We need a plug-in fan module for a customer's new 1U server: two rotors in line in one 40 mm fan, swapped while the server runs. Up to eight stand in a row between the drives and the processors. Each must carry off 100 W at 15 K air rise against 200 Pa, day and night for five years, in air of up to 40 °C. If one motor dies, the other has to keep blowing. The drives dislike shaking, so at full speed no more than half of the rotors' vibration may reach the server. We'll sell the bare fan too, so keep to the usual 40 x 40 x 56 mm with four 3.5 mm holes on a 32 mm square.

The bay is fixed. The module goes straight down into it and must stay under 1U, 44.45 mm. Bays are 54 mm apart, and a module has to come out past its neighbours. Each side has an upright rail 4 mm wide and a 1.8 mm pin, 25.9 above the bay's floor; rails and pins leave 45 mm between them. Looking downstream, the rails are 21 mm (left) and 15.5 mm (right) upstream of the pins. The header has 2 x 3 pins, 0.5 square at 2.0 pitch, in a keyed shroud. Its middle is 28.2 downstream of the pins and 25.4 right of centre, and the plug's face sits 7.1 above the floor. It gives 12 V, 2 A per contact, one speed line in and a pulse line back from each motor. Release is by finger, 15 N at most, no tools. Expect 25 N on whatever people pull, 25 N on a plug that meets the header badly, and a 50 N thumb on the air openings. Plastics must be V0.

Volume is 300,000 a year. Aim for under 170 g and 11 dollars to make. We're a fan maker: we can't wind coils, and balancing is done by hand at a bench.

---

**What the heat and the bay ask**

Axes: x runs downstream from the fan's middle, y toward the plug, z from the module's closed floor toward the plug's mouth. The module is drawn plug up, so the bay's floor lies at z = 42.1.

- Air: 100 W / (1.13 kg/m³ x 1005 x 15 K) = 5.9 l/s, or 12.4 CFM, at 200 Pa.
- Hands: 25 N on the handle, 25 N on the plug, 50 N on a grille.
- Neighbours: at 54 mm spacing, a plug 25.4 off centre must rise past the next module's handle.

**Main choices**

| Question | Chosen | Loses, and why |
|---|---|---|
| Rotor directions | Opposite; the second rotor takes out the first one's swirl | Same way: needs a vane row in the 16.6 mm between the rotor cups' rims, where bases, struts and leads stand |
| Frame | Moulded trough, 1.2 walls | Steel tray, 0.8: floor and walls of 7,750 mm² weigh 49 g against 11 g, and the plug's seat becomes another piece |
| Holding the fan | Eight rubber pins | Screws: all the vibration reaches the bay |
| Latch | Lever with two hooks | Plastic snaps at both sides: two fingers to release, and nothing to pull by |
| Plug | Floats in its seat | Fixed: every bay and moulding error bends the pins |

**Two motors in 56 mm**

Each stage is rated at 28 CFM free and 250 Pa shut off. In series the pressures add. On a straight-line curve, 12.4 CFM leaves 500 x (1 - 12.4/28) = 279 Pa. One rotor alone would leave 139 Pa, less what the stopped one blocks.

The inlet rotor has five blades and runs at 15,500 rpm; the outlet rotor has four and runs at 11,500. Three plain struts carry each motor, a count that shares no factor with either. Tip gaps are about 0.43 mm, in a duct of 37.6 mm at the joint.

The cost aim decides that both motors are the same: one tube, shaft, bush, cup, magnet, stator and board. Only the controller's program and the impeller differ. Ball bearings, 2 x 6 x 3, suit five years of running better than sleeves. They sit 12 mm apart, centre to centre, and a spring takes out their play. The air gap narrows from 0.5 to 0.35 mm along each pole shoe, which parks the rotor where its coil can start it.

The housings part 2 mm downstream of the middle, 30 and 26 mm long. Pegs centre them and four hooks hold them.

**Hanging the fan**

The grilles stand 0.7 mm off the fan and squeeze each mount by 0.4 mm. Only the end of each neck is gripped, so the rest can shear. The estimated sway is 100 Hz. The slower rotor turns at 192 Hz and passes 1/(1.92² - 1) = 0.37 of its shaking; the faster one passes less. The fan clears the carrier's floor by 0.5 mm and its walls by 0.35 mm or more. The grilles' feet keep it 0.4 mm off the bay's floor.

**Latch and neighbours**

The lever turns on two rivets 2.2 mm upstream of the bay's pins. Its handle ends 30.7 mm from the pivot, a ratio of 14 to 1 on the pins. Shut, the hooks draw the module in by 0.3 mm. The carrier's floor is the spring: the outlet grille bears only on its middle. A cone on a finger of the carrier's wall snaps into one arm. The lever opens 82° and becomes the pull handle.

A straight arm on the side away from the plug would need 24.5 + 31.4 = 55.9 mm between modules. That arm therefore steps in to y = -16.4. The tightest pair is then the lead keeper and the arm before its step: 27.95 + 24.5 = 52.5 mm.

**A plug that finds its header**

The plug's shoulders float 0.5 mm each way across and 0.2 mm along, between a fork on the carrier and a steel bracket. The push of mating goes into the fork. The seat hangs on the end of one wall, so a 0.8 mm buttress thickens that wall to about 2.0 mm. The six ways carry two supplies, ground, the speed line and two pulse lines.

A shorted driver board could pull down the server's 12 V and stop both rotors. Each board therefore has its own slow 1.5 A chip fuse in its 12 V line, where its motor draws 11 W / 12 V = 0.92 A. The fuse is 0.6 high and lies in the 1.8 mm between board and rotor.

**Materials and processes at 300,000 a year**

| Pieces | Material | Process and what it asks |
|---|---|---|
| Carrier, grilles | PC-ABS V0 | Moulded; draft 0.6°, slides for the carrier's side walls |
| Housings | PBT-GF30 V0 | Moulded round the bearing tube; slides between the flanges |
| Impellers | PBT-GF30 V0 | Moulded over cup and bush; blades must not overlap along the axis |
| Plug housing | PA6 V0 | Moulded; side windows for the contacts' lances |
| Lever | Cold-rolled HC340LA, S355 class, 1.2 mm | Stamped, bent, painted black |
| Bracket | Stainless 430, 0.6 mm | Stamped and bent |
| Contacts | Phosphor bronze, 0.15 mm | Stamped, gold plated |
| Rivets | C10C steel | Headed, zinc plated, tail rolled over |
| Tubes | Brass C360 | Turned, both bearing seats in one chucking |
| Bushes | Brass C260 | Headed, reamed, staked |
| Shafts | Stainless 420 | Cut from wire, grooved, hardened, ground |
| Rotor cups | DC01, 0.8 mm | Deep drawn, plated |
| Preload springs | Spring steel | Coiled |
| Mounts | EPDM | Moulded |
| Driver boards | FR4 | Etched, parts reflowed |

**Bought in**

Wound stators with V0 insulators, since we can't wind; ring magnets, 692ZZ bearings, E-clips, the boards' chip fuses and the one 2.2 x 8 screw.

**Order of assembly**

1. Solder stator to board, bond it on the tube, fit the bearings.
2. Stake bush to cup, mould the impeller over both, press in the shaft, glue in the magnet.
3. Add the spring, push the rotor home and clip it from behind. Balance by hand with putty in ten nose pockets.
4. Solder on the six leads, with their contacts crimped, and the two links between the boards, then hook the halves together.
5. Rivet the lever to the carrier.
6. Fit mounts and grilles to the fan and push the set into the carrier until it snaps.
7. Load the contacts into the plug, slide it into the fork, press the leads into their keeper and screw down the bracket.

**Check against the brief**

| Target | Verdict |
|---|---|
| 100 W at 15 K, 200 Pa | To be tested; 279 Pa estimated |
| One motor dead | Met for a motor that stops: each has its own supply contact and board. A shorted one is to be tested before release, with one board shorted: the server must drive well over 1.5 A through that board's fuse to open it, and its 12 V must hold up meanwhile, or both rotors could stop. The header promises only 2 A, 1.33 times the fuse's rating, which may not open it: the buyer must say what a short can draw, or each board needs an electronic cut-off. Ground and speed line are shared, so a break there can affect both |
| Half the vibration | To be tested; 0.37 estimated |
| Bare fan 40 x 40 x 56, holes | Met; 40 square, 30 + 26 = 56 long, 3.5 holes on 32 |
| Under 44.45 mm | Met, 42.1 |
| 54 mm spacing | Met, 52.5 needed |
| Rails, pins, header | Met; carrier 44.2 wide there, in 45; rail channels 4.4 wide; plug 28.2 past the pins, 25.4 right, face 7.1 up |
| 2 A per contact | To be tested, starts and live swaps included; 22 W / 12 V = 1.83 A, all through one ground contact |
| 40 °C, five years | To be tested; the chips on the driver boards and the bearings matter most |
| 15 N release | To be tested; 3 to 6 N estimated |
| 25, 25 and 50 N | To be tested; the plug's seat hangs on the end of one wall and may give sideways; if so, its web must reach lower |
| V0 plastics | Every plastic we mould is a V0 grade, but must be rated so at our walls, such as 0.55 mm between the plug's ways; the bought stators' insulators are ordered to V0, and the rubber isn't classed: ask the buyer if it has to be |
| 170 g | To be weighed; 100 to 150 g estimated |
| 11 dollars | Not costed; the shared motor, snap joints and single screw serve it |

Trade-off I accept:
- The detent is light, because a steeper cone could lock.

Still open:
- The 0.7 mm gap between fan and grilles is unsealed, and its leak isn't in the 279 Pa. If the air test falls short, it needs a soft seal.
- The guide ribs don't key the module by themselves: one turned round stands 4.5 mm off and is stopped only by the end of its bay, which the buyer must confirm.
- A pull at the handle's end can cock the module in dry rails. If trials show it, the lever must open further, to pull nearer the rails.

design.py (build123d, millimetres) builds the pieces and their assembly, and ends with product, the parts list, where each made piece names the folder of its shop programs. Its other words: bodies: what moves as one, the first standing still; joins: how the copies of a body hold; joints: a tree, each at 0 in the pose drawn; holds_by: the pair that keeps a setting, or hand, or load; lifted: off the floor for this move; flexible: thin and springy; stops: copies that meet at the end of a range; followers: pushed along until they touch; springs: their two ends; cables: drawn only; order: each copy with the way it comes from, and how far; show: about six seconds of the product at work; set: formed after fitting; part_of: the larger machine; limbs: a latch, tab or flap that bends as part of its piece; yearly: how many are made in a year; spec: the ratings, loads, sizes and flows of such a product; tools: tool points with their payload. Part 1 of 2:

FILE: design.py
"""Dual-rotor hot-plug fan module for a 1U server, lying on its closed side with the plug pointing up."""
from math import copysign, cos, hypot, radians, sin, tan

from build123d import *


DRAFT = 0.6
SLOPE = tan(radians(DRAFT))
UP = (Align.CENTER, Align.CENTER, Align.MIN)

# Fan housings; fan 40 face: 40 square, four holes of 3.5 on a square of 32
FAN, FAN_LENGTH, FAN_CORNER, FLANGE = 40, 56, 4, 5
HOLE_SQUARE, HOLE_D = 32, 3.5
AXIS_Z, JOINT_X = 21.7, 2
INLET_LENGTH, OUTLET_LENGTH = FAN_LENGTH / 2 + JOINT_X, FAN_LENGTH / 2 - JOINT_X
DUCT_R, BORE_R, DUCT_STEP = 20.7, 18.8, 0.3
INLET_BLOCK, OUTLET_BLOCK = (4.5, 9.5), (6.5, 11.8)  # corner blocks at the joint: depth, start from the middle
HOOK_AT, HOOK_T, HOOK_H, HOOK_BARB = 12.4, 0.9, 1.8, 0.35
PEG_D, PEG_H, PEG_BORE = HOLE_D - 0.1, 2.8, 1.5
INLET_BASE, OUTLET_BASE, BASE_T = 3.5, 2.5, 1.5  # motor bases, from the joint; with the struts they keep the rotors under their critical speed
STRUTS, STRUT_T, LEAD_ANGLE, LEAD_WAY = 3, 1.6, 25, (2, 1.8)  # their count shares no factor with the blades'
LEAD_NOTCH = (7.2, 11.8)  # above the axis, in the outlet flange and grille

# Motors; z runs from the back of the base toward the nose
BEARING_D, BEARING_W, INNER_RING_D, OUTER_RING_BORE = 6, 3, 3.2, 4.8
TUBE_D, TUBE_BORE, TUBE_LENGTH, TUBE_KEY = 7.6, 5, 15, (0.9, 1.9, 7.2)
BEARING_SEAT, SEAT_LEAD = BEARING_D - 0.005, (0.15, 0.25)  # M6; the lead-in's width and depth
SHAFT_D, SHAFT_SEAT_D, SHAFT_END, SHAFT_TOP = 2, 2.02, -1.2, 22
JOURNAL_D = SHAFT_D - 0.01  # under the smallest bore, so that the spring can slide the inner ring
CLIP_GROOVE_D, CLIP_T, CLIP_GROOVE_W = 1.5, 0.4, 0.45
BOARD_D, BOARD_BORE, BOARD_T, BOARD_Z = 21, 7.8, 0.8, 2.7
PAD_R, PAD_PITCH, PAD_HOLE, COIL_PINS = 8, 1.8, 0.8, [(-5, 3.8), (-3.8, 5)]
LEAD_PADS = [(PAD_R, (k - 1.5) * PAD_PITCH) for k in range(4)]  # ground, tachometer, PWM, 12 V
LINK_PADS = [(x - PAD_PITCH, y) for x, y in LEAD_PADS[::2]]  # ground and PWM, passed on to the other motor
LINK_LOOPS = (8.5, 6.5)  # radii of their slack turns
BOARD_KEY, BOARD_KEY_D, BOARD_KEY_HOLE = (-4.5, 7.7), 1, 1.2
FUSE, FUSE_AT = (3.2, 1.6, 0.6), (3, 7.5)  # on the board's front, under the rotor's rim
STATOR_D, CORE_Z, CORE_H, COIL_END = 16.3, 6.8, 8, 1.5
SHOE_TAPER, SHOE_ANGLE = 0.15, 80  # the air gap narrows along each shoe the way the rotor turns, which parks it off dead centre
CUP_D, CUP_T, CUP_R, CUP_RIM, CUP_TOP = 20.8, 0.8, 1.6, 5.3, 19.5
MAGNET_BORE, MAGNET_H = 17, CUP_TOP - CUP_T - CUP_R - CUP_RIM  # it seats where the cup's corner begins
SPIGOT_D, STAKE_D, STAKE_H, BUSH_BOSS_D, BUSH_FOOT = 5, 5.8, 0.25, 3.6, 18.2
SPRING_D, SPRING_WIRE, SPRING_FITTED = 2.9, 0.35, BUSH_FOOT - TUBE_LENGTH

# Impellers
HUB_R, SHOULDER_Z, NOSE_Z, BUSH_D = 11.5, 17, 22.5, 7.8
POCKETS, POCKET_D, POCKET_R, POCKET_DEPTH = 10, 2.6, 6.9, 2
TIP_GAP, BLADE_T = 0.4, 1.5
INLET_BLADES = dict(count=5, nose_r=9.2, rows=[(5, 10), (14, 31), (23, 70)])
OUTLET_BLADES = dict(count=4, nose_r=10.3, rows=[(5, 82), (13, 37), (21, 8)])

# Grilles and rubber mounts
GRILLE_X, GRILLE_T, GRILLE_TOP, GRILLE_PLAY = 28.7, 2.5, FAN / 2, 0.1
FOOT_Y, FOOT_H = 12.4, 0.4  # the corners stand on the bay's floor, and keep the fan off it
HEEL_Y, HEEL_H = 12, 1.2  # the outlet grille bears only on the middle of the carrier's floor, which is the latch's spring
OPENING_R, OPENING_TOP, DOME_R, DOME_H = 18.9, 17, 19.2, 6.7
RING_R, RING_BORE_R, RING_T, SPOKE_W = 9, 7.1, 2, 1.8
UNDER_DOME = [(0, 0), (DOME_R, 0), (RING_R - 0.1, DOME_H - RING_T), (0, DOME_H - RING_T)]
MOUNT_TAIL = 4.5
MOUNT_COLLAR_D, MOUNT_NECK_D, MOUNT_BORE, MOUNT_SQUEEZE = 4.4, 3.2, 1.3, 0.4
MOUNT_POCKET_D, MOUNT_POCKET, MOUNT_SEAT = 4.6, 1.5, 0.4  # only the seat grips the neck; the rest of it is free to shear

WALL, HALF_W, ROOM_W, HEIGHT = 1.2, 22.1, 20.7, 40
EAR_X, EAR_H = 22, 0.4  # the ends of the plug's wall stand higher
HALF_L, CORNER_R, LIP_Y, LIP_Z = GRILLE_X + GRILLE_T, 1.8, 18.7, (7.8, 33)
LIP_X = HALF_L - WALL  # inner face
INLET_WINDOW, OUTLET_WINDOW = (10, 30.8), (8.8, 13.5)
CATCH_Y, CATCH_PLAY = 21.6, 0.25
RIB_X = {-1: -5, 1: 0.5}  # staggered: a module that is turned round stands 4.5 off, and meets the end of its bay
RIB_H, RIB_W, RIB_SPAN, RIB_FLARE, RIB_FOOT, RIB_KNEE = 1.7, 5.2, 9.6, 1.3, 1.6, 31
DIMPLE_X, DIMPLE_W, DIMPLE_Z = 17.4, 7, 31.5
DIMPLE_DEPTH, PAD_Y = 0.5, 20.2
LEDGE_Z, LEDGE_T, LEDGE_END, LEDGE_Y = 28.7, 1.8, 41.4, 30.2
FORK_Z, FORK_END, FORK_T, WEB_Y, WEB_FOOT = 27.2, 46.5, 1.3, 19.6, 17.5
BUTTRESS_X, BUTTRESS_Z, BUTTRESS_H = 19, 5, 0.8  # clear of the bay's pin, the lever's tab and its arm
KEEPER_X, KEEPER_SLOT, KEEPER_MOUTH, KEEPER_JAW = 33.9, (1.7, 2.7), 0.8, 1.2  # it pinches the six leads

# Latch lever
SHEET, BEND_R = 1.2, 1
PIVOT_X, PIVOT_Z = 13.8, 10
THRUST_D, THRUST_H, DISH_GAP, HEAD_PLAY = 6, 0.4, 0.5, 0.05  # a boss on the wall under each dish
DISH_D, DISH_H = 6, 0.7
ARM_Y = HALF_W + DISH_GAP + DISH_H  # inner face
HANDLE_Z, HANDLE_X, FOLD_END, HANDLE_END = 2, 35.9, 42, 44.5
HANDLE_LIP, LIP_RELIEF, TAIL_H = 5.5, 1.2, 6.5
ARM_FOOT, ARM_TOP = HANDLE_Z + SHEET + BEND_R, 21.3
JOG_X, JOG_Y, JOG_H, JOG_R = 33.4, -15.2, 13, 5.5  # the arm away from the plug steps in
TAB_X, TAB_W, TAB_Y = 22.5, 5, 19.9
LATCH_SWING = 82
DETENT_X, DETENT_Z, DETENT_D, DETENT_RISE = 24.3, 18.3, 2.6, 0.55  # a cone on a finger of the wall snaps into a hole in the plug's arm
FINGER_ROOT, FINGER_END, FINGER_W, FINGER_SLIT = 15, DETENT_X + 1.7, 8, 1
# The bay's pins of 1.8 stand at x = 16, and 25.9 from its floor: the hook draws the module 0.3 against its spring, and shuts 0.2 past centre
# Outlines: x, z, corner radius
HOOK = [(9.2, ARM_TOP, 1.2), (9.2, 18.9, 1.4), (12.8, 17.1, 6), (18, 16.6, 1), (18, 13.6, 1), (15, 14.7, 3), (9.2, 14.7, 4), (9.2, ARM_FOOT, 3.5)]
TAIL = [(FOLD_END, ARM_FOOT, 0), (HANDLE_END, ARM_FOOT + 0.5, 0), (HANDLE_END, TAIL_H, 1)]
PLUG_ARM = [*TAIL, (35, 10, 2), (28, ARM_TOP, 4), *HOOK]
STEPPED_ARM = [*TAIL, (37, JOG_H, 2), (JOG_X - BEND_R, JOG_H, 0), (JOG_X - BEND_R, ARM_TOP, JOG_R), *HOOK]
FINGER_EDGE = [(HANDLE_X, -10, 0), (37.8, -6, 2), (37.8, 14, 2), (HANDLE_X, 18, 0)]  # x, y, corner radius
RIVET_HEAD_D, RIVET_HEAD_H, RIVET_PIT_D = 5.3, 0.7, 1.3
SHOULDER_D, PIVOT_HOLE, RIVET_D, TAIL_BORE, SET_D, SET_H = 3.3, 3.5, 2.5, 1.7, 4.2, 0.35

# Plug: 2 x 3 sockets at 2.0 pitch for 0.5 square pins, and its bracket
PLUG_X, PLUG_Y, PLUG_TOP, PITCH = 44.2, 25.4, 35, 2
PLUG_W, PLUG_L, PLUG_H, CAVITY = 4.6, 6.6, 10.1, 1.45
KEY_W, KEY_H, MOUTH, FUNNEL = 2, 1.1, 0.65, 24
PLUG_FLOAT, PLUG_SHOULDER, SHOULDER_PLAY, PLUG_LEAD = 0.5, 1.3, 0.2, 0.25  # the header's shroud centres it
STRIP, CONTACT_R, CONTACT_W, CONTACT_H, BOX_H = 0.15, 0.3, 1.2, 9.3, 5.9
CRIMP_WINGS, CRIMP_NOTCH, BOX_FOOT = [(0, 1, 1.3), (1.5, 3.1, 1)], 0.5, 3.7  # from, to, height: for the insulation and for the strands
BEAM_W, BEAM_L, BEAM_LEAN, FLARE_L, FLARE = 0.75, 2.2, 8.9, 0.4, 25  # 0.55 N on each side of the pin
TONGUE_W, LANCE_W, LANCE_L, LANCE_ROOT, LANCE_RISE = 1, 0.6, 2.8, 9, 6.4  # a long lance, so that it springs back
LANCE_WINDOW = (LANCE_ROOT - LANCE_L - 0.1, LANCE_ROOT - 0.6)
BRACKET_T, BRACKET_X, BRACKET_Y = 0.6, (35.2, 50.4), (19.2, 31.4)
END_DROP, END_R, SIDE_DROP, SIDE_R, CORNER_RELIEF = 9, 4, 7, 1, 1.8
SIDE_WINDOW = (42.5, 4, 8, 2.8)  # x, depth under the shelf, length, height
SCREW_AT, SCREW_D, SCREW_L, SCREW_HOLE, PILOT_D, BOSS_D = (38.4, 25.8), 2.2, 8, 2.3, 1.8, 5
PIP_AT, PIP_D, PIP_HOLE = (37.5, 21), 1.6, 1.7  # keeps the bracket from turning
SHELF_Z = LEDGE_Z + BRACKET_T
WAYS = [(x, y) for x in (-PITCH / 2, PITCH / 2) for y in (-PITCH, 0, PITCH)]
LEAD_D = 0.9  # 24 AWG with a thin fluoropolymer coat
# One lead to a way: its motor, its pad, and where it lies in the notch. Inlet motor: ground, tachometer, 12 V; outlet motor: tachometer, PWM, 12 V
LEADS = [(0, 0, (19.5, 8.6)), (0, 1, (19.5, 9.5)), (0, 3, (18.6, 10.4)), (1, 1, (19.5, 10.4)), (1, 2, (18.6, 11.3)), (1, 3, (19.5, 11.3))]


def outline(corners):
    """A face from corners (u, v, radius)."""
    points = [c[:2] for c in corners]
    face = Face(Wire.make_polygon(points))
    for u, v, r in corners:
        if r:
            face = face.fillet_2d(r, [face.vertices().sort_by_distance((u, v, 0))[0]])
    return face if face.normal_at().Z > 0 else -face


def turned(profile, mode=Mode.ADD):
    """Revolves the profile (r, z) about z, in the part that is being built."""
    return revolve(Face(Wire.make_polygon([(r, 0, z) for r, z in profile])), Axis.Z, mode=mode)


def block(x, y, z, mode=Mode.ADD):
    """A box between the given limits, in the part that is being built."""
    return add(Solid.make_box(*(abs(b - a) for a, b in (x, y, z)), Plane((min(x), min(y), min(z)))), mode=mode)


def ring(outside, bore, height):
    with BuildPart() as part:
        Cylinder(outside / 2, height, align=UP)
        Hole(bore / 2)
    return part.part


def side_plane(y):
    """Sketches in x, z at this y; it extrudes toward -y."""
    return Plane.XZ.offset(-y)


def angle_section(corner, legs, thickness=SHEET, radius=BEND_R):
    """The section of one square bend: its outer corner, and the signed lengths of its legs along u and v."""
    (u, v), (du, dv) = corner, legs
    tu, tv = (thickness if d > 0 else -thickness for d in legs)
    return outline([(u, v, radius + thickness), (u + du, v, 0), (u + du, v + tv, 0), (u + tu, v + tv, radius), (u + tu, v + dv, 0), (u, v + dv, 0)])


def guide_rib():
    """Stands on the x, y plane; y is up the wall."""
    a, b, rim = (RIB_SPAN - RIB_W) / 2, (RIB_SPAN + RIB_W) / 2, HEIGHT - 0.2
    half = [(b, RIB_FOOT, 3), (b, RIB_KNEE, 8), (b + RIB_FLARE, rim, 1.7), (a + RIB_FLARE, rim, 1.7), (a, RIB_KNEE, 8), (a, RIB_FOOT + RIB_W - 1, 0.4)]
    with BuildPart() as rib:
        with BuildSketch():
            add(outline(half + [(-u, v, r) for u, v, r in half[::-1]]))
        extrude(amount=RIB_H, taper=28)
        fillet(rib.edges().group_by(Axis.Z)[-1], 0.8)
    return rib.part


def rib_hollows(side):
    """Behind both legs of a guide rib; they widen upward."""
    with BuildPart() as hollows:
        for way in (-1, 1):
            for z, shift, w in ((RIB_FOOT + RIB_W, 0.45, 0.5), (RIB_KNEE, 0.45, 0.8), (HEIGHT + 1, 1.1, 1.5)):
                x, y = RIB_X[side] + way * (RIB_SPAN / 2 + shift), HALF_W + 0.2 + z * SLOPE
                with BuildSketch(Plane.XY.offset(z)):
                    add(outline([(x - w, side * y, 0), (x + w, side * y, 0), (x + w + 0.6, side * (y - 2), 0), (x - w - 0.6, side * (y - 2), 0)]))
            loft(ruled=True)
    return hollows.part


def carrier_room():
    """Between the walls, and out between the lips at both ends."""
    high, top = LIP_Z[1], HEIGHT + 1
    half = [(LIP_Y, WALL), (LIP_Y + SLOPE * high, high), *[(ROOM_W + SLOPE * (z - WALL), z) for z in (high, top)]]
    with BuildPart() as room:
        with BuildSketch(Plane.XY.offset(WALL)):
            Rectangle(2 * LIP_X, 2 * ROOM_W)
        extrude(amount=top - WALL, taper=-DRAFT)
        with BuildSketch(Plane.YZ):
            Polygon(*half, *[(-y, z) for y, z in half[::-1]], align=None)
        extrude(amount=2 * HALF_L, both=True)
    return room.part


def pilot_hole():
    with BuildPart() as hole:
        with BuildSketch(Plane.XY.offset(LEDGE_Z)), Locations(SCREW_AT):
            Circle(PILOT_D / 2)
        extrude(amount=-SCREW_L - 1, taper=DRAFT)
    return hole.part


def plug_seat():
    """A ledge for the bracket and the leads' keeper, on a deep web whose forked end bears the plug's shoulders"""
    root, rib = LIP_X + 0.5, LEDGE_END - FORK_T
    near, far = (PLUG_Y + side * (PLUG_L / 2 + PLUG_FLOAT) for side in (-1, 1))
    jaw, jaw_end = KEEPER_X - KEEPER_SLOT[0] / 2 - KEEPER_JAW, PLUG_Y + KEEPER_SLOT[1] / 2 + KEEPER_JAW
    with BuildPart() as seat:
        with BuildSketch(Plane.XY.offset(LEDGE_Z)):
            Polygon((root, WEB_Y), (FORK_END, WEB_Y), (FORK_END, near), (LEDGE_END, near), (LEDGE_END, far), (FORK_END, far),
                    (FORK_END, far + FORK_T), (rib, far + FORK_T), (rib, HALF_W), (root, HALF_W), align=None)
        extrude(amount=WEB_FOOT - LEDGE_Z, taper=DRAFT)
        with BuildSketch(Plane.XY.offset(LEDGE_Z)), Locations(SCREW_AT):
            Circle(BOSS_D / 2)
        extrude(amount=WEB_FOOT - LEDGE_Z, taper=DRAFT)
        with BuildSketch(Plane.XZ):
            Polygon((root, WEB_FOOT), (HALF_L + 1, WEB_FOOT), (FORK_END, FORK_Z - 2.5), (FORK_END, FORK_Z), (rib - 0.1, FORK_Z), (rib - 0.1, LEDGE_Z), (root, LEDGE_Z), align=None)
        extrude(amount=-FAN, mode=Mode.INTERSECT)
        with BuildSketch(Plane.XY.offset(LEDGE_Z)):
            add(outline([(root, BRACKET_Y[0], 0), (LEDGE_END, BRACKET_Y[0], 0), (LEDGE_END, LEDGE_Y, 0), (BRACKET_X[0], LEDGE_Y, 1), (BRACKET_X[0], jaw_end, 0), (jaw, jaw_end, 1), (jaw, HALF_W + BUTTRESS_H, 0),
                         (LIP_X - 1.1, HALF_W + BUTTRESS_H, 0), (LIP_X - 1.1, HALF_W - 0.8, 0), (root, HALF_W - 0.8, 0)]))
            with Locations((KEEPER_X, PLUG_Y)):
                RectangleRounded(*KEEPER_SLOT, 0.4, mode=Mode.SUBTRACT)
                Rectangle(KEEPER_MOUTH, 5, align=(Align.CENTER, Align.MIN), mode=Mode.SUBTRACT)
        extrude(amount=-LEDGE_T)
        with Locations((*PIP_AT, LEDGE_Z)):
            Cylinder(PIP_D / 2, 1, align=UP)
        add(pilot_hole(), mode=Mode.SUBTRACT)
    return seat.part


def buttress():
    """Thickens the plug's wall where the seat hangs on it, round the detent's finger and the catch's window"""
    high = LIP_Z[1]
    with BuildPart() as pad:
        with BuildSketch(side_plane(HALF_W + BUTTRESS_H)):
            Polygon((BUTTRESS_X, BUTTRESS_Z), *[(HALF_L + SLOPE * z, z) for z in (BUTTRESS_Z, high)], (FINGER_END, high), (BUTTRESS_X, LEDGE_Z), align=None)
            with Locations((FINGER_ROOT, DETENT_Z)):
                Rectangle(FINGER_END - FINGER_ROOT + FINGER_SLIT, FINGER_W + 2 * FINGER_SLIT, align=(Align.MIN, Align.CENTER), mode=Mode.SUBTRACT)
        extrude(amount=BUTTRESS_H + CORNER_R)
    return pad.part


def finger_slit():
    """Frees the detent's finger on three sides."""
    with BuildPart() as slit:
        with BuildSketch(side_plane(HALF_W)), Locations((FINGER_ROOT, DETENT_Z)):
            for more, mode in ((FINGER_SLIT, Mode.ADD), (0, Mode.SUBTRACT)):
                Rectangle(FINGER_END - FINGER_ROOT + more, FINGER_W + 2 * more, align=(Align.MIN, Align.CENTER), mode=mode)
        extrude(amount=HALF_W - PAD_Y)
    return slit.part


def detent():
    """z = 0 is the wall's face. Its flank of 45 degrees lies on the edge of the arm's hole."""
    r, arm = DETENT_D / 2, ARM_Y - HALF_W
    with BuildPart() as cone:
        turned([(0, 0), (r + 0.3, 0), (r + 0.2, arm - 0.2), (r - DETENT_RISE, arm + DETENT_RISE), (0, arm + DETENT_RISE)])
    return cone.part


def open_stop():
    """A seat in the floor's corner, on which the edge of the lever's tab lands flat."""
    opened = Pos(PIVOT_X, PIVOT_Z) * Rot(0, 0, -LATCH_SWING) * Pos(TAB_X - PIVOT_X, HANDLE_Z - PIVOT_Z)
    return opened * outline([(0, -0.3, 0), (0, SHEET + 0.3, 0), (1, SHEET + 2, 0), (1, -0.6, 0)])

def make_carrier():
    (low, high), top, rim = LIP_Z, HEIGHT + 1, HEIGHT + EAR_H
    with BuildPart() as carrier:
        # Trough
        with BuildSketch(Plane.XZ):
            Polygon((-HALF_L, 0), (HALF_L, 0), (HALF_L + SLOPE * top, top), (-HALF_L - SLOPE * top, top), align=None)
        extrude(amount=HALF_W, both=True)
        fillet(carrier.edges().filter_by_position(Axis.Z, 1, top - 1), CORNER_R)
        with BuildSketch(Plane.YZ):
            add(outline([(-HALF_W, 0, CORNER_R), (HALF_W, 0, CORNER_R), (HALF_W, top, 0), (-HALF_W, top, 0)]))
        extrude(amount=40, both=True, mode=Mode.INTERSECT)
        add(buttress())
        add(carrier_room(), mode=Mode.SUBTRACT)
        # Seen from the side: ears above and below the lips
        ear, relief = LIP_X - 0.1, LIP_X - 1.3
        with BuildSketch(Plane.XZ):
            add(outline([(-ear, 0, 0), (ear, 0, 0), (ear, low, 0), (40, low, 0), (40, high, 0), (ear - 0.5, high, 0), (ear - 0.5, high + 1.2, 0), (ear + 0.9, high + 1.2, 0.5), (ear + 0.9, rim, 1),
                         (-ear, rim, 3), (-ear, high + 1.2, 0.5), (-relief, high + 1.2, 0), (-relief, high, 0), (-40, high, 0), (-40, low, 0), (-relief, low, 0), (-relief, low - 1.2, 0), (-ear, low - 1.2, 0.5)]))
        extrude(amount=30, both=True, mode=Mode.INTERSECT)
        block((-EAR_X, EAR_X), (0, 30), (HEIGHT, top), Mode.SUBTRACT)
        block((-40, 40), (-30, 0), (HEIGHT, top), Mode.SUBTRACT)
        # The floor's lip at the inlet
        with BuildSketch(Plane.XZ):
            add(angle_section((-HALF_L - WALL, 0), (4, 2.6), WALL, 0))
        extrude(amount=10, both=True)
        for side, x in RIB_X.items():
            wall = Plane((0, side * HALF_W, 0), x_dir=(-side, 0, 0), z_dir=(0, side, 0))
            # U-shaped guide rib with a funnel at its mouth, hollow behind
            add(wall.location * Pos(-side * x, 0) * guide_rib())
            add(rib_hollows(side), mode=Mode.SUBTRACT)
            # Lead-in dimple for the bay's pin; the pad behind it carries the pivot
            with BuildSketch(Plane.XY.offset(WALL)):
                add(outline([(u, side * v, 0) for u, v in ((PIVOT_X - 3.5, HALF_W - 0.7), (PIVOT_X - 2, PAD_Y), (DIMPLE_X + 3, PAD_Y), (DIMPLE_X + 4.5, HALF_W - 0.7))]))
            extrude(amount=hypot(1, SLOPE) * (HEIGHT - WALL), dir=Vector(0, side * SLOPE, 1).normalized())
            with BuildSketch(wall), Locations((-side * DIMPLE_X, DIMPLE_Z + 10)):
                SlotOverall(20, DIMPLE_W, rotation=90)
            extrude(amount=-DIMPLE_DEPTH, taper=60, mode=Mode.SUBTRACT)
            with Locations(wall), Locations((-side * PIVOT_X, PIVOT_Z)):
                Cone(THRUST_D / 2, THRUST_D / 2 - THRUST_H, THRUST_H, align=UP)
            # Windows for the grilles' catches; a notch and a seat for the lever's stop tab
            walls = (side * (ROOM_W - 0.3), side * 30)
            block((-HALF_L - 1, -GRILLE_X + 0.4), walls, INLET_WINDOW, Mode.SUBTRACT)
            block((GRILLE_X - 0.4, LIP_X), walls, OUTLET_WINDOW, Mode.SUBTRACT)
            block((TAB_X - 4.2, TAB_X + TAB_W + 0.8), (side * (TAB_Y - 0.4), side * 30), (-1, HANDLE_Z + SHEET), Mode.SUBTRACT)
            with BuildSketch(side_plane(side * (TAB_Y - 0.4))):
                add(open_stop())
            extrude(amount=-side * 5, mode=Mode.SUBTRACT)
        add(finger_slit(), mode=Mode.SUBTRACT)
        with Locations(Plane((DETENT_X, HALF_W, DETENT_Z), z_dir=(0, 1, 0))):
            add(detent())
        with BuildSketch(Plane.XZ), Locations((PIVOT_X, PIVOT_Z)):
            Circle(RIVET_D / 2)
        extrude(amount=30, both=True, mode=Mode.SUBTRACT)
        # The leads pass over the lip's end, beside the plug's seat
        block((ear - 0.5, 40), (LIP_Y - 1, 30), (LEDGE_Z, high + 0.1), Mode.SUBTRACT)
        add(plug_seat())
    return carrier.part


def mount_pocket():
    r, neck, seat = MOUNT_POCKET_D / 2, MOUNT_NECK_D / 2, MOUNT_POCKET - MOUNT_SEAT
    with BuildPart() as pocket:
        turned([(0, 0), (r, 0), (r, seat - 0.4), (neck, seat), (neck, MOUNT_POCKET), (0, MOUNT_POCKET)])
    return pocket.part


def make_grille(outlet):
    """z points away from the fan and y up, from the fan's axis."""
    floor, feet = WALL - AXIS_Z, GRILLE_TOP + FOOT_H
    corner = floor + HEEL_H * outlet
    width = lambda y: ROOM_W - GRILLE_PLAY + SLOPE * (y - floor)
    rebate = lambda y: GRILLE_T - WALL + SLOPE * (y - floor)
    heel = [(HEEL_Y, floor, 0), (HEEL_Y + 2, corner, 0)] if outlet else []
    half = [*heel, (width(corner), corner, 0.8), (width(feet), feet, 0.8), (FOOT_Y, feet, 0), (FOOT_Y, GRILLE_TOP, 0)]
    low, high = (z - AXIS_Z for z in (OUTLET_WINDOW if outlet else INLET_WINDOW))
    with BuildPart() as grille:
        with BuildSketch():
            add(outline(half + [(-x, y, r) for x, y, r in half[::-1]]))
        extrude(amount=GRILLE_T)
        # Raised middle of the top bar
        with BuildSketch(Plane.YZ):
            Polygon((OPENING_TOP - 3, 1), (GRILLE_TOP, 1), (GRILLE_TOP, GRILLE_T + 0.3), (GRILLE_TOP - 0.8, GRILLE_T + 0.6), (OPENING_TOP - 3, GRILLE_T + 0.6), align=None)
        extrude(amount=11, both=True)
        # Dome, pierced to leave a ring on four spokes
        turned([(0, 1), (DOME_R, 1), (DOME_R, GRILLE_T), (RING_R - 0.1, DOME_H), (0, DOME_H)])
        turned(UNDER_DOME, Mode.SUBTRACT)
        with BuildSketch() as windows:
            Circle(OPENING_R)
            with Locations((0, OPENING_TOP + 5)):
                Rectangle(FAN, 10, mode=Mode.SUBTRACT)
            Circle(RING_R, mode=Mode.SUBTRACT)
            for angle in (45, -45):
                Rectangle(FAN + 10, SPOKE_W, rotation=angle, mode=Mode.SUBTRACT)
            fillet(windows.vertices().filter_by(lambda v: Vector(v).length > RING_R + 1), 1.5)
            fillet(windows.vertices().filter_by(lambda v: Vector(v).length < RING_R + 1), 0.6)
            Circle(RING_BORE_R)
        extrude(amount=DOME_H, mode=Mode.SUBTRACT)
        with GridLocations(HOLE_SQUARE, HOLE_SQUARE, 2, 2):
            add(mount_pocket(), mode=Mode.SUBTRACT)
        # Rebates that lean as the carrier's lips do, so that all mounts are squeezed alike, and their lead-ins
        with BuildSketch(Plane((0, 0, rebate(0)), x_dir=(1, 0, 0), z_dir=(0, -SLOPE, 1))):
            with Locations((LIP_Y - 0.05, LIP_Z[1] + 0.5 + 0.5 * outlet - AXIS_Z)):
                Rectangle(5, FAN, align=(Align.MIN, Align.MAX))
            with Locations((LIP_Y, 0)):
                Rectangle(4, 14)
            mirror(about=Plane.YZ)
        extrude(amount=DOME_H, dir=(0, 0, 1), mode=Mode.SUBTRACT)
        for side in (-1, 1):
            with BuildSketch(Plane.YZ.offset(side * (LIP_Y - 0.05))):
                Polygon((corner, rebate(corner) - 0.5), (corner + 3.6, rebate(corner) + 0.1), (corner, rebate(corner) + 0.1), align=None)
            extrude(amount=side * 5, mode=Mode.SUBTRACT)
        # Catches, with a lead-in on the way into the carrier; thinner, so that they pass its lips
        with BuildSketch():
            Polygon((ROOM_W - 0.2, low + 0.5 * outlet), (CATCH_Y, low + 2.5), (CATCH_Y, high - CATCH_PLAY), (ROOM_W - 0.2, high - CATCH_PLAY), align=None)
            mirror(about=Plane.YZ)
        extrude(amount=GRILLE_T - WALL - CATCH_PLAY * outlet)
        if outlet:
            extrude(lead_notch(), amount=DOME_H, mode=Mode.SUBTRACT)
    return grille.part


def make_inlet_grille():
    return make_grille(False)


def make_outlet_grille():
    return make_grille(True)


def mount_bore():
    """For the rod that stretches the pin and pushes its barb through the flange."""
    with BuildPart() as bore, Locations((0, 0, -FLANGE - 1.5)):
        Cylinder(MOUNT_BORE / 2, 2 * FLANGE, align=UP)
    return bore.part


def make_mount():
    """Rubber pin: z = 0 is the fan's face, the neck ends in the grille and the barb lies behind the flange."""
    head, r = GRILLE_X - FAN_LENGTH / 2 + MOUNT_POCKET + MOUNT_SQUEEZE, HOLE_D / 2
    neck, collar = MOUNT_NECK_D / 2, MOUNT_COLLAR_D / 2
    with BuildPart() as mount:
        turned([(0, head), (neck, head), (neck, 0.6), (collar, 0.3), (collar, 0), (r, 0), (r, -FLANGE), (r + 0.3, -FLANGE), (r + 0.3, -FLANGE - 0.3),
                (r - 0.3, -FLANGE - 1.2), (r - 0.3, -FLANGE - MOUNT_TAIL), (0, -FLANGE - MOUNT_TAIL)])
        fillet(mount.edges().sort_by(Axis.Z)[0], 1)
        add(mount_bore(), mode=Mode.SUBTRACT)
    return mount.part


def lead_notch():
    with BuildSketch() as notch:
        with Locations((FAN / 2, sum(LEAD_NOTCH) / 2)):
            Rectangle(10, LEAD_NOTCH[1] - LEAD_NOTCH[0])
        Circle(DUCT_R + 0.02, mode=Mode.SUBTRACT)
    return notch.sketch


def make_housing(length, base, corner, lead_angle, step=0):
    """z = 0 is the joint face; z runs toward the open end and y up."""
    depth, start = corner
    floor, flank = base + BASE_T, tan(radians(1.5)) * 7
    with BuildPart() as blocks:
        turned([(BORE_R, 0), (27, 0), (27, depth - flank / 2), (BORE_R, depth + flank / 2)])
        with BuildSketch(), PolarLocations(0, 4), Locations((0, start)):
            Rectangle(FAN, FAN, align=Align.MIN)
        extrude(amount=length, mode=Mode.INTERSECT)
    with BuildPart() as housing:
        # Duct, end flange and corner blocks, trimmed to the square
        waist = [(DUCT_R - step, 0), (DUCT_R - step, depth - 0.2), (DUCT_R, depth)] if step else [(DUCT_R, 0)]
        turned([(0, 0), *waist, (DUCT_R, length - FLANGE - flank / 2), (27, length - FLANGE + flank / 2), (27, length), (0, length)])
        add(blocks.part)
        with BuildSketch():
            RectangleRounded(FAN, FAN, FAN_CORNER)
        extrude(amount=length, mode=Mode.INTERSECT)
        turned([(0, 0), (BORE_R, 0), (BORE_R + SLOPE * length, length), (0, length)], Mode.SUBTRACT)
        with Locations((0, 0, length)), GridLocations(HOLE_SQUARE, HOLE_SQUARE, 2, 2):
            Hole(HOLE_D / 2, FLANGE + 0.5)
        # Struts; the wide one carries the leads
        for k in range(STRUTS):
            w = STRUT_T / 2 if k else LEAD_WAY[0] / 2 + 1
            with BuildSketch(Plane.YZ.rotated((0, 0, lead_angle + k * 360 / STRUTS)).offset(HUB_R - 1)):
                Polygon((-w, 0), (w, 0), (w - 0.1, floor), (-w + 0.1, floor), align=None)
            extrude(amount=BORE_R - HUB_R + 1.4)
        # Motor base, moulded round the bearing tube
        turned([(HUB_R - BASE_T, 0), (HUB_R, 0), (HUB_R - 0.1, floor), (5.3, floor), (5.2, base + BOARD_Z), (0, base + BOARD_Z), (0, base), (HUB_R - BASE_T - 0.1, base)])
        with Locations((0, 0, base)):
            add(tube_outside(), mode=Mode.SUBTRACT)
        with Locations(Rot(0, 0, lead_angle)):
            # A pin keys the board, so that its pads lie over the window
            with Locations((*BOARD_KEY, floor)):
                Cylinder(BOARD_KEY_D / 2, BOARD_Z + BOARD_T - BASE_T, align=UP)
            with Locations((PAD_R - PAD_PITCH / 2 + 0.25, 0, 0)):
                Box(2 * PAD_PITCH + 0.3, 4 * PAD_PITCH, floor, align=UP, mode=Mode.SUBTRACT)
            with Locations((PAD_R + 10, 0, 0)):
                Box(20, *LEAD_WAY, align=UP, mode=Mode.SUBTRACT)
    return housing.part


def make_inlet_housing():
    reach, a, b = OUTLET_BLOCK[0] + 0.1, -HOOK_AT + HOOK_T / 2, -HOOK_AT - HOOK_T / 2
    with BuildPart() as hook:
        with BuildSketch(side_plane(FAN / 2)):
            Polygon((a, 1), (b, 1), (b, -reach), (b - HOOK_BARB - 0.05, -reach), (b - HOOK_BARB - 0.05, -reach - 0.4), (b + 0.2, -reach - 1.8), (a, -reach - 1.8), align=None)
        extrude(amount=HOOK_H)
        with BuildSketch(Plane.YZ):
            Polygon((FAN / 2 - HOOK_H, 0), (FAN / 2 - HOOK_H + 0.2, -10), (FAN / 2 - 5, -10), align=None)
        extrude(amount=FAN, both=True, mode=Mode.SUBTRACT)
    with BuildPart() as housing:
        add(make_housing(INLET_LENGTH, INLET_BASE, INLET_BLOCK, 180 - LEAD_ANGLE))
        with GridLocations(HOLE_SQUARE, HOLE_SQUARE, 2, 2):
            Cylinder(HOLE_D / 2, INLET_BLOCK[0] + 0.5, align=UP, mode=Mode.SUBTRACT)
        with PolarLocations(0, 4):
            add(hook.part)
            # Pry slot beside each hook
            with Locations((b - 2.6, FAN / 2 - 0.6, 0)):
                Box(3.6, 1.4, 1.2, align=UP, mode=Mode.SUBTRACT)
    return housing.part


def make_outlet_housing():
    with BuildPart() as housing:
        add(make_housing(OUTLET_LENGTH, OUTLET_BASE, OUTLET_BLOCK, LEAD_ANGLE, DUCT_STEP))
        # Hollow pegs that centre the inlet housing, and grooves for its hooks
        with GridLocations(HOLE_SQUARE, HOLE_SQUARE, 2, 2):
            Cylinder(PEG_D / 2, PEG_H, rotation=(180, 0, 0), align=UP)
            Cone(PEG_BORE / 2 + 0.05, PEG_BORE / 2 - 0.1, 2 * OUTLET_BLOCK[0] + 1, mode=Mode.SUBTRACT)
        with PolarLocations(0, 4), Locations((HOOK_AT + HOOK_T / 2 + 0.05, FAN / 2 - HOOK_H - 0.1, 0)):
            Box(HOOK_T + HOOK_BARB + 0.2, 3, OUTLET_BLOCK[0] + 0.5, align=(Align.MAX, Align.MIN, Align.MIN), mode=Mode.SUBTRACT)
        with BuildSketch(Plane.XY.offset(OUTLET_LENGTH)):
            add(lead_notch())
        extrude(amount=-FLANGE - 1, mode=Mode.SUBTRACT)
    return housing.part


def tube_outside():
    low, high, d = TUBE_KEY
    with BuildPart() as tube:
        turned([(0, 0), (TUBE_D / 2, 0), (TUBE_D / 2, low), (d / 2, low), (d / 2, high), (TUBE_D / 2, high), (TUBE_D / 2, TUBE_LENGTH), (0, TUBE_LENGTH)])
    return tube.part


def make_bearing_tube():
    """Its foot is knurled and grooved where the housing grips it."""
    r, (wide, deep) = BEARING_SEAT / 2, SEAT_LEAD
    seat = [(0, 0), (r + wide, 0), (r, deep), (r, BEARING_W), (0, BEARING_W)]
    with BuildPart() as tube:
        add(tube_outside())
        Hole(TUBE_BORE / 2)
        turned(seat, Mode.SUBTRACT)
        turned([(x, TUBE_LENGTH - z) for x, z in seat], Mode.SUBTRACT)
    return tube.part


def make_outer_ring():
    """Ball bearing 692ZZ, 2 x 6 x 3: outer ring and shields."""
    with BuildPart() as outer:
        add(ring(BEARING_D, OUTER_RING_BORE, BEARING_W))
        with Locations((0, 0, 0.3)):
            add(ring(OUTER_RING_BORE, INNER_RING_D + 0.1, BEARING_W - 0.6))
    return outer.part


def make_inner_ring():
    return ring(INNER_RING_D, SHAFT_D, BEARING_W)


def make_shaft():
    r, seat, groove = JOURNAL_D / 2, SHAFT_SEAT_D / 2, CLIP_GROOVE_D / 2
    with BuildPart() as shaft:
        turned([(0, SHAFT_END), (r, SHAFT_END), (r, -CLIP_T), (groove, -CLIP_T), (groove, CLIP_GROOVE_W - CLIP_T), (r, CLIP_GROOVE_W - CLIP_T),
                (r, BUSH_FOOT), (seat, BUSH_FOOT + 0.2), (seat, SHAFT_TOP), (0, SHAFT_TOP)])
        chamfer([shaft.edges().sort_by(Axis.Z)[k] for k in (0, -1)], 0.2)
    return shaft.part


def make_clip():
    """E-clip DIN 6799 for a groove of 1.5."""
    with BuildPart() as clip:
        add(ring(4, CLIP_GROOVE_D, CLIP_T))
        with BuildSketch():
            Polygon((0, -0.64), (0.8, -0.64), (2, -1), (2, 1), (0.8, 0.64), (0, 0.64), align=None)
        extrude(amount=CLIP_T, mode=Mode.SUBTRACT)
    return clip.part


def bush_profile(staked=True):
    """Before it is staked, the rim under the cup is a straight collar of the same volume."""
    under, boss, spigot, flange = CUP_TOP - CUP_T, BUSH_BOSS_D / 2, SPIGOT_D / 2, BUSH_D / 2
    r = STAKE_D / 2 if staked else spigot
    z = under - STAKE_H * ((STAKE_D / 2) ** 2 - boss ** 2) / (r ** 2 - boss ** 2)
    rim = [(r, z), (r, under), (spigot, under)] if staked else [(r, z)]
    return [(0, BUSH_FOOT), (boss, BUSH_FOOT), (boss, z), *rim, (spigot, CUP_TOP), (flange, CUP_TOP), (flange, SHAFT_TOP - 0.3), (flange - 0.3, SHAFT_TOP), (0, SHAFT_TOP)]


def make_bush(staked=True):
    with BuildPart() as bush:
        turned(bush_profile(staked))
        Hole(SHAFT_D / 2, SHAFT_TOP + 1)
    return bush.part


def cup_form(inset=0):
    with BuildPart() as form:
        with Locations((0, 0, CUP_RIM)):
            Cylinder(CUP_D / 2 - inset, CUP_TOP - CUP_RIM - inset, align=UP)
        fillet(form.edges().sort_by(Axis.Z)[-1], CUP_R + CUP_T - inset)
    return form.part


def make_rotor_cup():
    with BuildPart() as cup:
        add(cup_form())
        add(cup_form(CUP_T), mode=Mode.SUBTRACT)
        Hole(SPIGOT_D / 2)
    return cup.part


def make_magnet():
    return ring(CUP_D - 2 * CUP_T - 0.06, MAGNET_BORE, MAGNET_H)


def make_spring():
    return ring(SPRING_D, SPRING_D - 2 * SPRING_WIRE, SPRING_FITTED)


def make_stator():
    """Four poles, their coils, the insulator's foot and two terminal pins."""
    with BuildSketch() as shoe:
        with Locations((0, SHOE_TAPER / 2 / sin(radians(SHOE_ANGLE / 2)))):
            Circle((STATOR_D - SHOE_TAPER) / 2)
        Rectangle(STATOR_D, STATOR_D, rotation=-45, align=Align.MIN, mode=Mode.INTERSECT)
    with BuildPart() as stator:
        with BuildSketch(Plane.XY.offset(CORE_Z)):
            with PolarLocations(0, 4):
                add(shoe.sketch)
            Circle(STATOR_D / 2 - 0.8, mode=Mode.SUBTRACT)
            for angle in (-45, 45):
                Rectangle(STATOR_D + 1, 1.4, rotation=angle, mode=Mode.SUBTRACT)
        extrude(amount=CORE_H)
        with Locations((0, 0, CORE_Z + CORE_H / 2)), PolarLocations(5.9, 4):
            Box(2.2, 5, CORE_H + 2 * COIL_END)
            Box(3.4, 2, CORE_H)
        with Locations((0, 0, BOARD_Z + BOARD_T)):
            Cylinder(4.7, TUBE_LENGTH - BOARD_Z - BOARD_T, align=UP)
        with Locations((0, 0, CORE_Z - 1)):
            Cylinder(6.8, 0.8, align=UP)
        with Locations(*[(x, y, BOARD_Z - 0.6) for x, y in COIL_PINS]):
            Cylinder(0.3, CORE_Z - BOARD_Z, align=UP)
        Hole(TUBE_D / 2 + 0.02)
    return stator.part


def make_board():
    with BuildPart() as board:
        add(ring(BOARD_D, BOARD_BORE, BOARD_T))
        with Locations(*LEAD_PADS, *LINK_PADS, *COIL_PINS):
            Hole(PAD_HOLE / 2)
        with Locations(BOARD_KEY):
            Hole(BOARD_KEY_HOLE / 2)
    return board.part


def make_fuse():
    """Chip fuse 1206, in the board's 12 V line."""
    with BuildPart() as fuse:
        Box(*FUSE, align=UP)
    return fuse.part


def blade_stations(rows, steps=6):
    """z and angle along a blade, on the parabola through its three rows."""
    (z0, a0), (_, a1), (z2, a2) = rows
    return [(z0 + (z2 - z0) * t, a0 + (4 * a1 - 3 * a0 - a2) * t + 2 * (a0 + a2 - 2 * a1) * t * t) for t in (k / steps for k in range(steps + 1))]


def blade_sweep(rows, beyond=0):
    """The room that the blades turn through: the tips follow the duct, the outer edges lean forward."""
    high, tip = rows[-1][0] - 0.5, BORE_R - TIP_GAP + beyond
    return [(HUB_R - 0.5, CUP_RIM), (tip + SLOPE * CUP_RIM, CUP_RIM), (tip + SLOPE * high, high), (BORE_R - 3.5, high), (HUB_R - 0.5, SHOULDER_Z - 0.8)]


def behind_blade(rows):
    """What one blade hides, seen from the nose."""
    end = rows[-1][1] + copysign(3, rows[-1][1] - rows[0][1])
    with BuildPart() as hidden:
        for z, angle in blade_stations(rows):
            with BuildSketch(Plane.XY.offset(z)):
                add(outline([(r * cos(radians(a)), r * sin(radians(a)), 0) for r, a in ((4, angle), (FAN * 0.7, angle), (FAN * 0.7, end), (4, end))]))
        loft()
        turned(blade_sweep(rows, 1), Mode.INTERSECT)
    return hidden.part

def make_impeller(count, nose_r, rows):
    flare = SLOPE * (SHOULDER_Z - CUP_RIM)
    with BuildPart() as blade:
        for k, (z, angle) in enumerate(blade_stations(rows)):
            w = BLADE_T * (0.8 + 0.2 * sin(radians(30 * k)))
            with BuildSketch(Plane.XY.offset(z).rotated((0, 0, angle))):
                Polygon((HUB_R - 1, -w * 0.55), (BORE_R + 1, -w * 0.7), (BORE_R + 1, w * 0.7), (HUB_R - 1, w * 0.55), align=None)
        loft()
        turned(blade_sweep(rows), Mode.INTERSECT)
    with BuildPart() as relief:
        # Behind each blade the hub's draft runs the other way
        add(behind_blade(rows))
        turned([(0, 0), (HUB_R - 0.05 - SLOPE * SHOULDER_Z, 0), (HUB_R - 0.05 + SLOPE * SHOULDER_Z, 2 * SHOULDER_Z), (0, 2 * SHOULDER_Z)], Mode.SUBTRACT)
    with BuildPart() as impeller:
        with BuildSketch(Plane.XZ):
            with BuildLine():
                Polyline((nose_r, NOSE_Z), (0, NOSE_Z), (0, CUP_RIM), (HUB_R + flare, CUP_RIM), (HUB_R, SHOULDER_Z))
                TangentArc((HUB_R, SHOULDER_Z), (nose_r, NOSE_Z), tangent=(-SLOPE, 1))
            make_face()
        revolve(axis=Axis.Z)
        with PolarLocations(0, count):
            add(relief.part, mode=Mode.SUBTRACT)
            add(blade.part)
        # Moulded over the cup and round its knurled bush; the pockets take balancing putty, which is left out
        add(cup_form(), mode=Mode.SUBTRACT)
        Hole(BUSH_D / 2)
        with Locations((0, 0, NOSE_Z)), PolarLocations(POCKET_R, POCKETS):
            Hole(POCKET_D / 2, POCKET_DEPTH)
    return impeller.part


def make_inlet_impeller():
    return make_impeller(**INLET_BLADES)


def make_outlet_impeller():
    return make_impeller(**OUTLET_BLADES)


def make_latch_lever():
    outer, reach, jog_y = ARM_Y + SHEET, SHEET + BEND_R, JOG_Y - SHEET
    with BuildPart() as step:
        # The stepped arm, seen from above and from the side
        with BuildSketch(Plane.XY.offset(ARM_FOOT)):
            add(angle_section((JOG_X + SHEET, -outer), (-30, 4)))
            add(angle_section((JOG_X, JOG_Y), (HANDLE_END - JOG_X, 4 - outer - JOG_Y)))
        extrude(amount=ARM_TOP)
        with BuildSketch(Plane.XZ):
            add(outline(STEPPED_ARM))
        extrude(amount=30, both=True, mode=Mode.INTERSECT)
    with BuildPart() as lever:
        add(step.part)
        with BuildSketch(side_plane(outer)):
            add(outline(PLUG_ARM))
        extrude(amount=SHEET)
        # Handle, with a finger recess and a turned-up end
        with BuildSketch(Plane.YZ.offset(HANDLE_X)):
            add(angle_section((outer, HANDLE_Z), (-outer, reach + 0.2)))
            add(angle_section((jog_y, HANDLE_Z), (-jog_y, reach + 0.2)))
        extrude(amount=FOLD_END - HANDLE_X)
        with BuildSketch(side_plane(outer - reach - LIP_RELIEF)):
            add(angle_section((HANDLE_END, HANDLE_Z), (-4, HANDLE_LIP - HANDLE_Z)))
        extrude(amount=outer - jog_y - 2 * reach - 2 * LIP_RELIEF)
        with BuildSketch():
            add(outline(FINGER_EDGE))
        extrude(amount=ARM_FOOT, mode=Mode.SUBTRACT)
        for side in (-1, 1):
            # Stop tab
            with BuildSketch(Plane.YZ.offset(TAB_X)):
                add(angle_section((side * outer, HANDLE_Z), (side * (TAB_Y - outer), reach + 0.2)))
            extrude(amount=TAB_W)
            # Dished pivot
            for y, mode in ((ARM_Y, Mode.ADD), (outer, Mode.SUBTRACT)):
                with Locations(Plane((PIVOT_X, side * y, PIVOT_Z), z_dir=(0, -side, 0))):
                    Cone(DISH_D / 2 + DISH_H, DISH_D / 2, DISH_H, align=UP, mode=mode)
        with BuildSketch(Plane.XZ), Locations((PIVOT_X, PIVOT_Z)):
            Circle(PIVOT_HOLE / 2)
        extrude(amount=30, both=True, mode=Mode.SUBTRACT)
        with BuildSketch(side_plane(outer)), Locations((DETENT_X, DETENT_Z)):
            Circle(DETENT_D / 2)
        extrude(amount=SHEET, mode=Mode.SUBTRACT)
    return lever.part


def pivot_rivet_profile(is_set=True):
    """z = 0 is the face of the carrier's boss. The hollow tail is rolled over, which spares the plastic; before that it is a tube of the same volume."""
    under, inside = DISH_GAP - THRUST_H + SHEET + HEAD_PLAY, PAD_Y + SLOPE * PIVOT_Z - HALF_W - THRUST_H
    top, r, bore = under + RIVET_HEAD_H, RIVET_D / 2, TAIL_BORE / 2
    end = inside - SET_H * (1 if is_set else (SET_D ** 2 - TAIL_BORE ** 2) / (RIVET_D ** 2 - TAIL_BORE ** 2))
    tail = [(SET_D / 2, end), (SET_D / 2, inside), (r, inside)] if is_set else [(r, end)]
    return [(0, inside + 0.2), (bore, inside + 0.2), (bore, end), *tail, (r, 0), (SHOULDER_D / 2, 0), (SHOULDER_D / 2, under), (RIVET_HEAD_D / 2, under), (RIVET_HEAD_D / 2, top - 0.15), (RIVET_HEAD_D / 2 - 0.15, top),
            (RIVET_PIT_D / 2, top), (RIVET_PIT_D / 2 - 0.1, top - 0.8), (0, top - 0.8)]


def make_pivot_rivet(is_set=True):
    with BuildPart() as rivet:
        turned(pivot_rivet_profile(is_set))
    return rivet.part


def make_screw():
    """Thread-forming pan-head screw for plastics."""
    r = SCREW_D / 2
    with BuildPart() as screw:
        turned([(0, -SCREW_L), (0.2, -SCREW_L), (r, 1.75 - SCREW_L), (r, 0), (2.1, 0), (2.1, 1.05), (1.4, 1.8), (0, 1.8)])
        with Locations((0, 0, 0.7)), PolarLocations(0, 2, angular_range=180):
            Box(2, 0.5, 2, align=UP, mode=Mode.SUBTRACT)
    return screw.part


def plug_section(more=0):
    """Corners of the plug's outline with its key rib, about its middle."""
    x, y, key = PLUG_W / 2 + more, PLUG_L / 2 + more, KEY_W / 2 + more
    return [(-x, -y), (x, -y), (x, -key), (x + KEY_H, -key), (x + KEY_H, key), (x, key), (x, y), (-x, y)]


def make_plug_bracket():
    (x0, x1), (y0, y1), t = BRACKET_X, BRACKET_Y, BRACKET_T
    with BuildPart() as end:
        with BuildSketch(side_plane(y1 - CORNER_RELIEF)):
            add(angle_section((x1, SHELF_Z), (x0 - x1, -END_DROP), t, t))
        extrude(amount=y1 - y0 - CORNER_RELIEF)
        fillet(end.edges().filter_by(Axis.X).group_by(Axis.Z)[0], END_R)
    with BuildPart() as bracket:
        add(end.part)
        with BuildSketch(Plane.YZ.offset(x0)):
            add(angle_section((y1, SHELF_Z), (-4, -SIDE_DROP), t, t))
        extrude(amount=x1 - x0 - CORNER_RELIEF)
        fillet(bracket.edges().filter_by(Axis.Y).filter_by_position(Axis.Z, SHELF_Z - SIDE_DROP - 0.1, SHELF_Z - SIDE_DROP + 0.1), SIDE_R)
        with BuildSketch(side_plane(y1)), Locations((SIDE_WINDOW[0], SHELF_Z - SIDE_WINDOW[1])):
            RectangleRounded(*SIDE_WINDOW[2:], t)
        extrude(amount=t, mode=Mode.SUBTRACT)
        with BuildSketch(Plane.XY.offset(SHELF_Z)):
            with Locations((PLUG_X, PLUG_Y)):
                Polygon(*plug_section(PLUG_FLOAT), align=None)
            for place, d in ((SCREW_AT, SCREW_HOLE), (PIP_AT, PIP_HOLE)):
                with Locations(place):
                    Circle(d / 2)
        extrude(amount=-t, mode=Mode.SUBTRACT)
    return bracket.part


def plug_way():
    with BuildPart() as way:
        with BuildSketch():
            Rectangle(CAVITY, CAVITY)
        extrude(amount=CONTACT_H + 0.1, taper=0.5)
    return way.part


def plug_mouth():
    """The funnel that finds the pin."""
    with BuildPart() as mouth:
        with BuildSketch(Plane.XY.offset(CONTACT_H)):
            Rectangle(MOUTH, MOUTH)
        extrude(amount=PLUG_H - CONTACT_H + 0.2, taper=-FUNNEL)
    return mouth.part


def make_plug_housing():
    """z = 0 is the end where the leads go in."""
    with BuildPart() as plug:
        with BuildSketch():
            Polygon(*plug_section(), align=None)
        extrude(amount=PLUG_H)
        chamfer(plug.edges().group_by(Axis.Z)[-1], PLUG_LEAD)
        # Shoulders, which float between the carrier's fork and the bracket's shelf
        with Locations((0, 0, FORK_Z + SHOULDER_PLAY - PLUG_TOP + PLUG_H)):
            Box(PLUG_W, PLUG_L + 2 * PLUG_SHOULDER, LEDGE_Z - FORK_Z - 2 * SHOULDER_PLAY, align=UP)
        with Locations(*WAYS):
            add(plug_way(), mode=Mode.SUBTRACT)
            add(plug_mouth(), mode=Mode.SUBTRACT)
        # Windows for the contacts' lances
        for x, y in WAYS:
            block((x, 5 * x), (y - 0.5, y + 0.5), LANCE_WINDOW, Mode.SUBTRACT)
    return plug.part


def contact_wall():
    """The edge of one wall, as height over the back and z: two crimp wings, parted by notches from each other and from the box."""
    edge = [corner for start, end, high in CRIMP_WINGS for corner in ((CRIMP_NOTCH, start), (high, start), (high, end), (CRIMP_NOTCH, end))]
    return [*edge[1:], (CRIMP_NOTCH, BOX_FOOT), (CONTACT_W, BOX_FOOT)]


def make_contact():
    """A channel, open toward +x; the server's pin spreads its two beams, and a lance holds it in the housing."""
    # Its wings are crimped on the lead, and are drawn open
    half, middle = CONTACT_W / 2, (CONTACT_W - STRIP) / 2
    throat = Vector(middle - BEAM_L * sin(radians(BEAM_LEAN)), BOX_H + BEAM_L * cos(radians(BEAM_LEAN)))
    tip = throat + Vector(sin(radians(FLARE)), cos(radians(FLARE))) * FLARE_L
    with BuildPart() as contact:
        with BuildSketch():
            for side in (-1, 1):
                add(angle_section((-half, side * half), (2 * CONTACT_W, -side * half), STRIP, CONTACT_R))
        extrude(amount=BOX_H - 0.4)
        with BuildSketch(Plane.XZ), Locations((-half, 0)):
            Polygon((0, 0), *contact_wall(), (CONTACT_W, BOX_H), (0, BOX_H), align=None)
        extrude(amount=CONTACT_W, both=True, mode=Mode.INTERSECT)
        with BuildSketch(Plane.YZ.offset(half)):
            path = [(middle, BOX_H - 0.5), (middle, BOX_H), (throat.X, throat.Y), (tip.X, tip.Y)]
            Polygon(*[(y + STRIP / 2, z) for y, z in path], *[(y - STRIP / 2, z) for y, z in path[::-1]], align=None)
            mirror(about=Plane.YZ)
        extrude(amount=-BEAM_W)
        with BuildSketch(Plane.YZ.offset(-half)):
            Polygon((-0.15, 0), (0.15, 0), (0.15, BOX_H - 0.4), (TONGUE_W / 2, BOX_H + 0.1), (TONGUE_W / 2, CONTACT_H), (-TONGUE_W / 2, CONTACT_H), (-TONGUE_W / 2, BOX_H + 0.1), (-0.15, BOX_H - 0.4), align=None)
            with Locations((0, LANCE_ROOT - LANCE_L / 2)):
                Rectangle(LANCE_W, LANCE_L, mode=Mode.SUBTRACT)
        extrude(amount=STRIP)
        with Locations(Location((-middle, 0, LANCE_ROOT), (0, LANCE_RISE, 0))), Locations((0, 0, 0.05)):
            Box(STRIP, LANCE_W, LANCE_L + 0.05, align=(Align.CENTER, Align.CENTER, Align.MAX))
    return contact.part


def facing(x, way):
    """A place on the fan's axis, with z along +x or -x and y up."""
    return Plane((x, 0, AXIS_Z), x_dir=(0, way, 0), z_dir=(way, 0, 0)).location


WAY = (-1, 1)  # inlet, outlet
HALVES = [facing(JOINT_X, way) for way in WAY]
STRUT_PLACES = [half * Rot(0, 0, angle) for half, angle in zip(HALVES, (180 - LEAD_ANGLE, LEAD_ANGLE))]
MOTORS = [place * Pos(0, 0, base) for place, base in zip(STRUT_PLACES, (INLET_BASE, OUTLET_BASE))]
BEARING_PLACES = [motor * Pos(0, 0, z) for motor in MOTORS for z in (0, TUBE_LENGTH - BEARING_W)]
MOUNT_PLACES = [facing(way * FAN_LENGTH / 2, way) * hole for way in WAY for hole in GridLocations(HOLE_SQUARE, HOLE_SQUARE, 2, 2)]
PIVOTS = [Plane((PIVOT_X, side * (HALF_W + THRUST_H), PIVOT_Z), z_dir=(0, side, 0)).location for side in (-1, 1)]
PLUG_PLACE = Pos(PLUG_X, PLUG_Y, PLUG_TOP - PLUG_H)
CONTACT_PLACES = [PLUG_PLACE * Pos(x, y) * Rot(0, 0, 180 * (x > 0)) for x, y in WAYS]
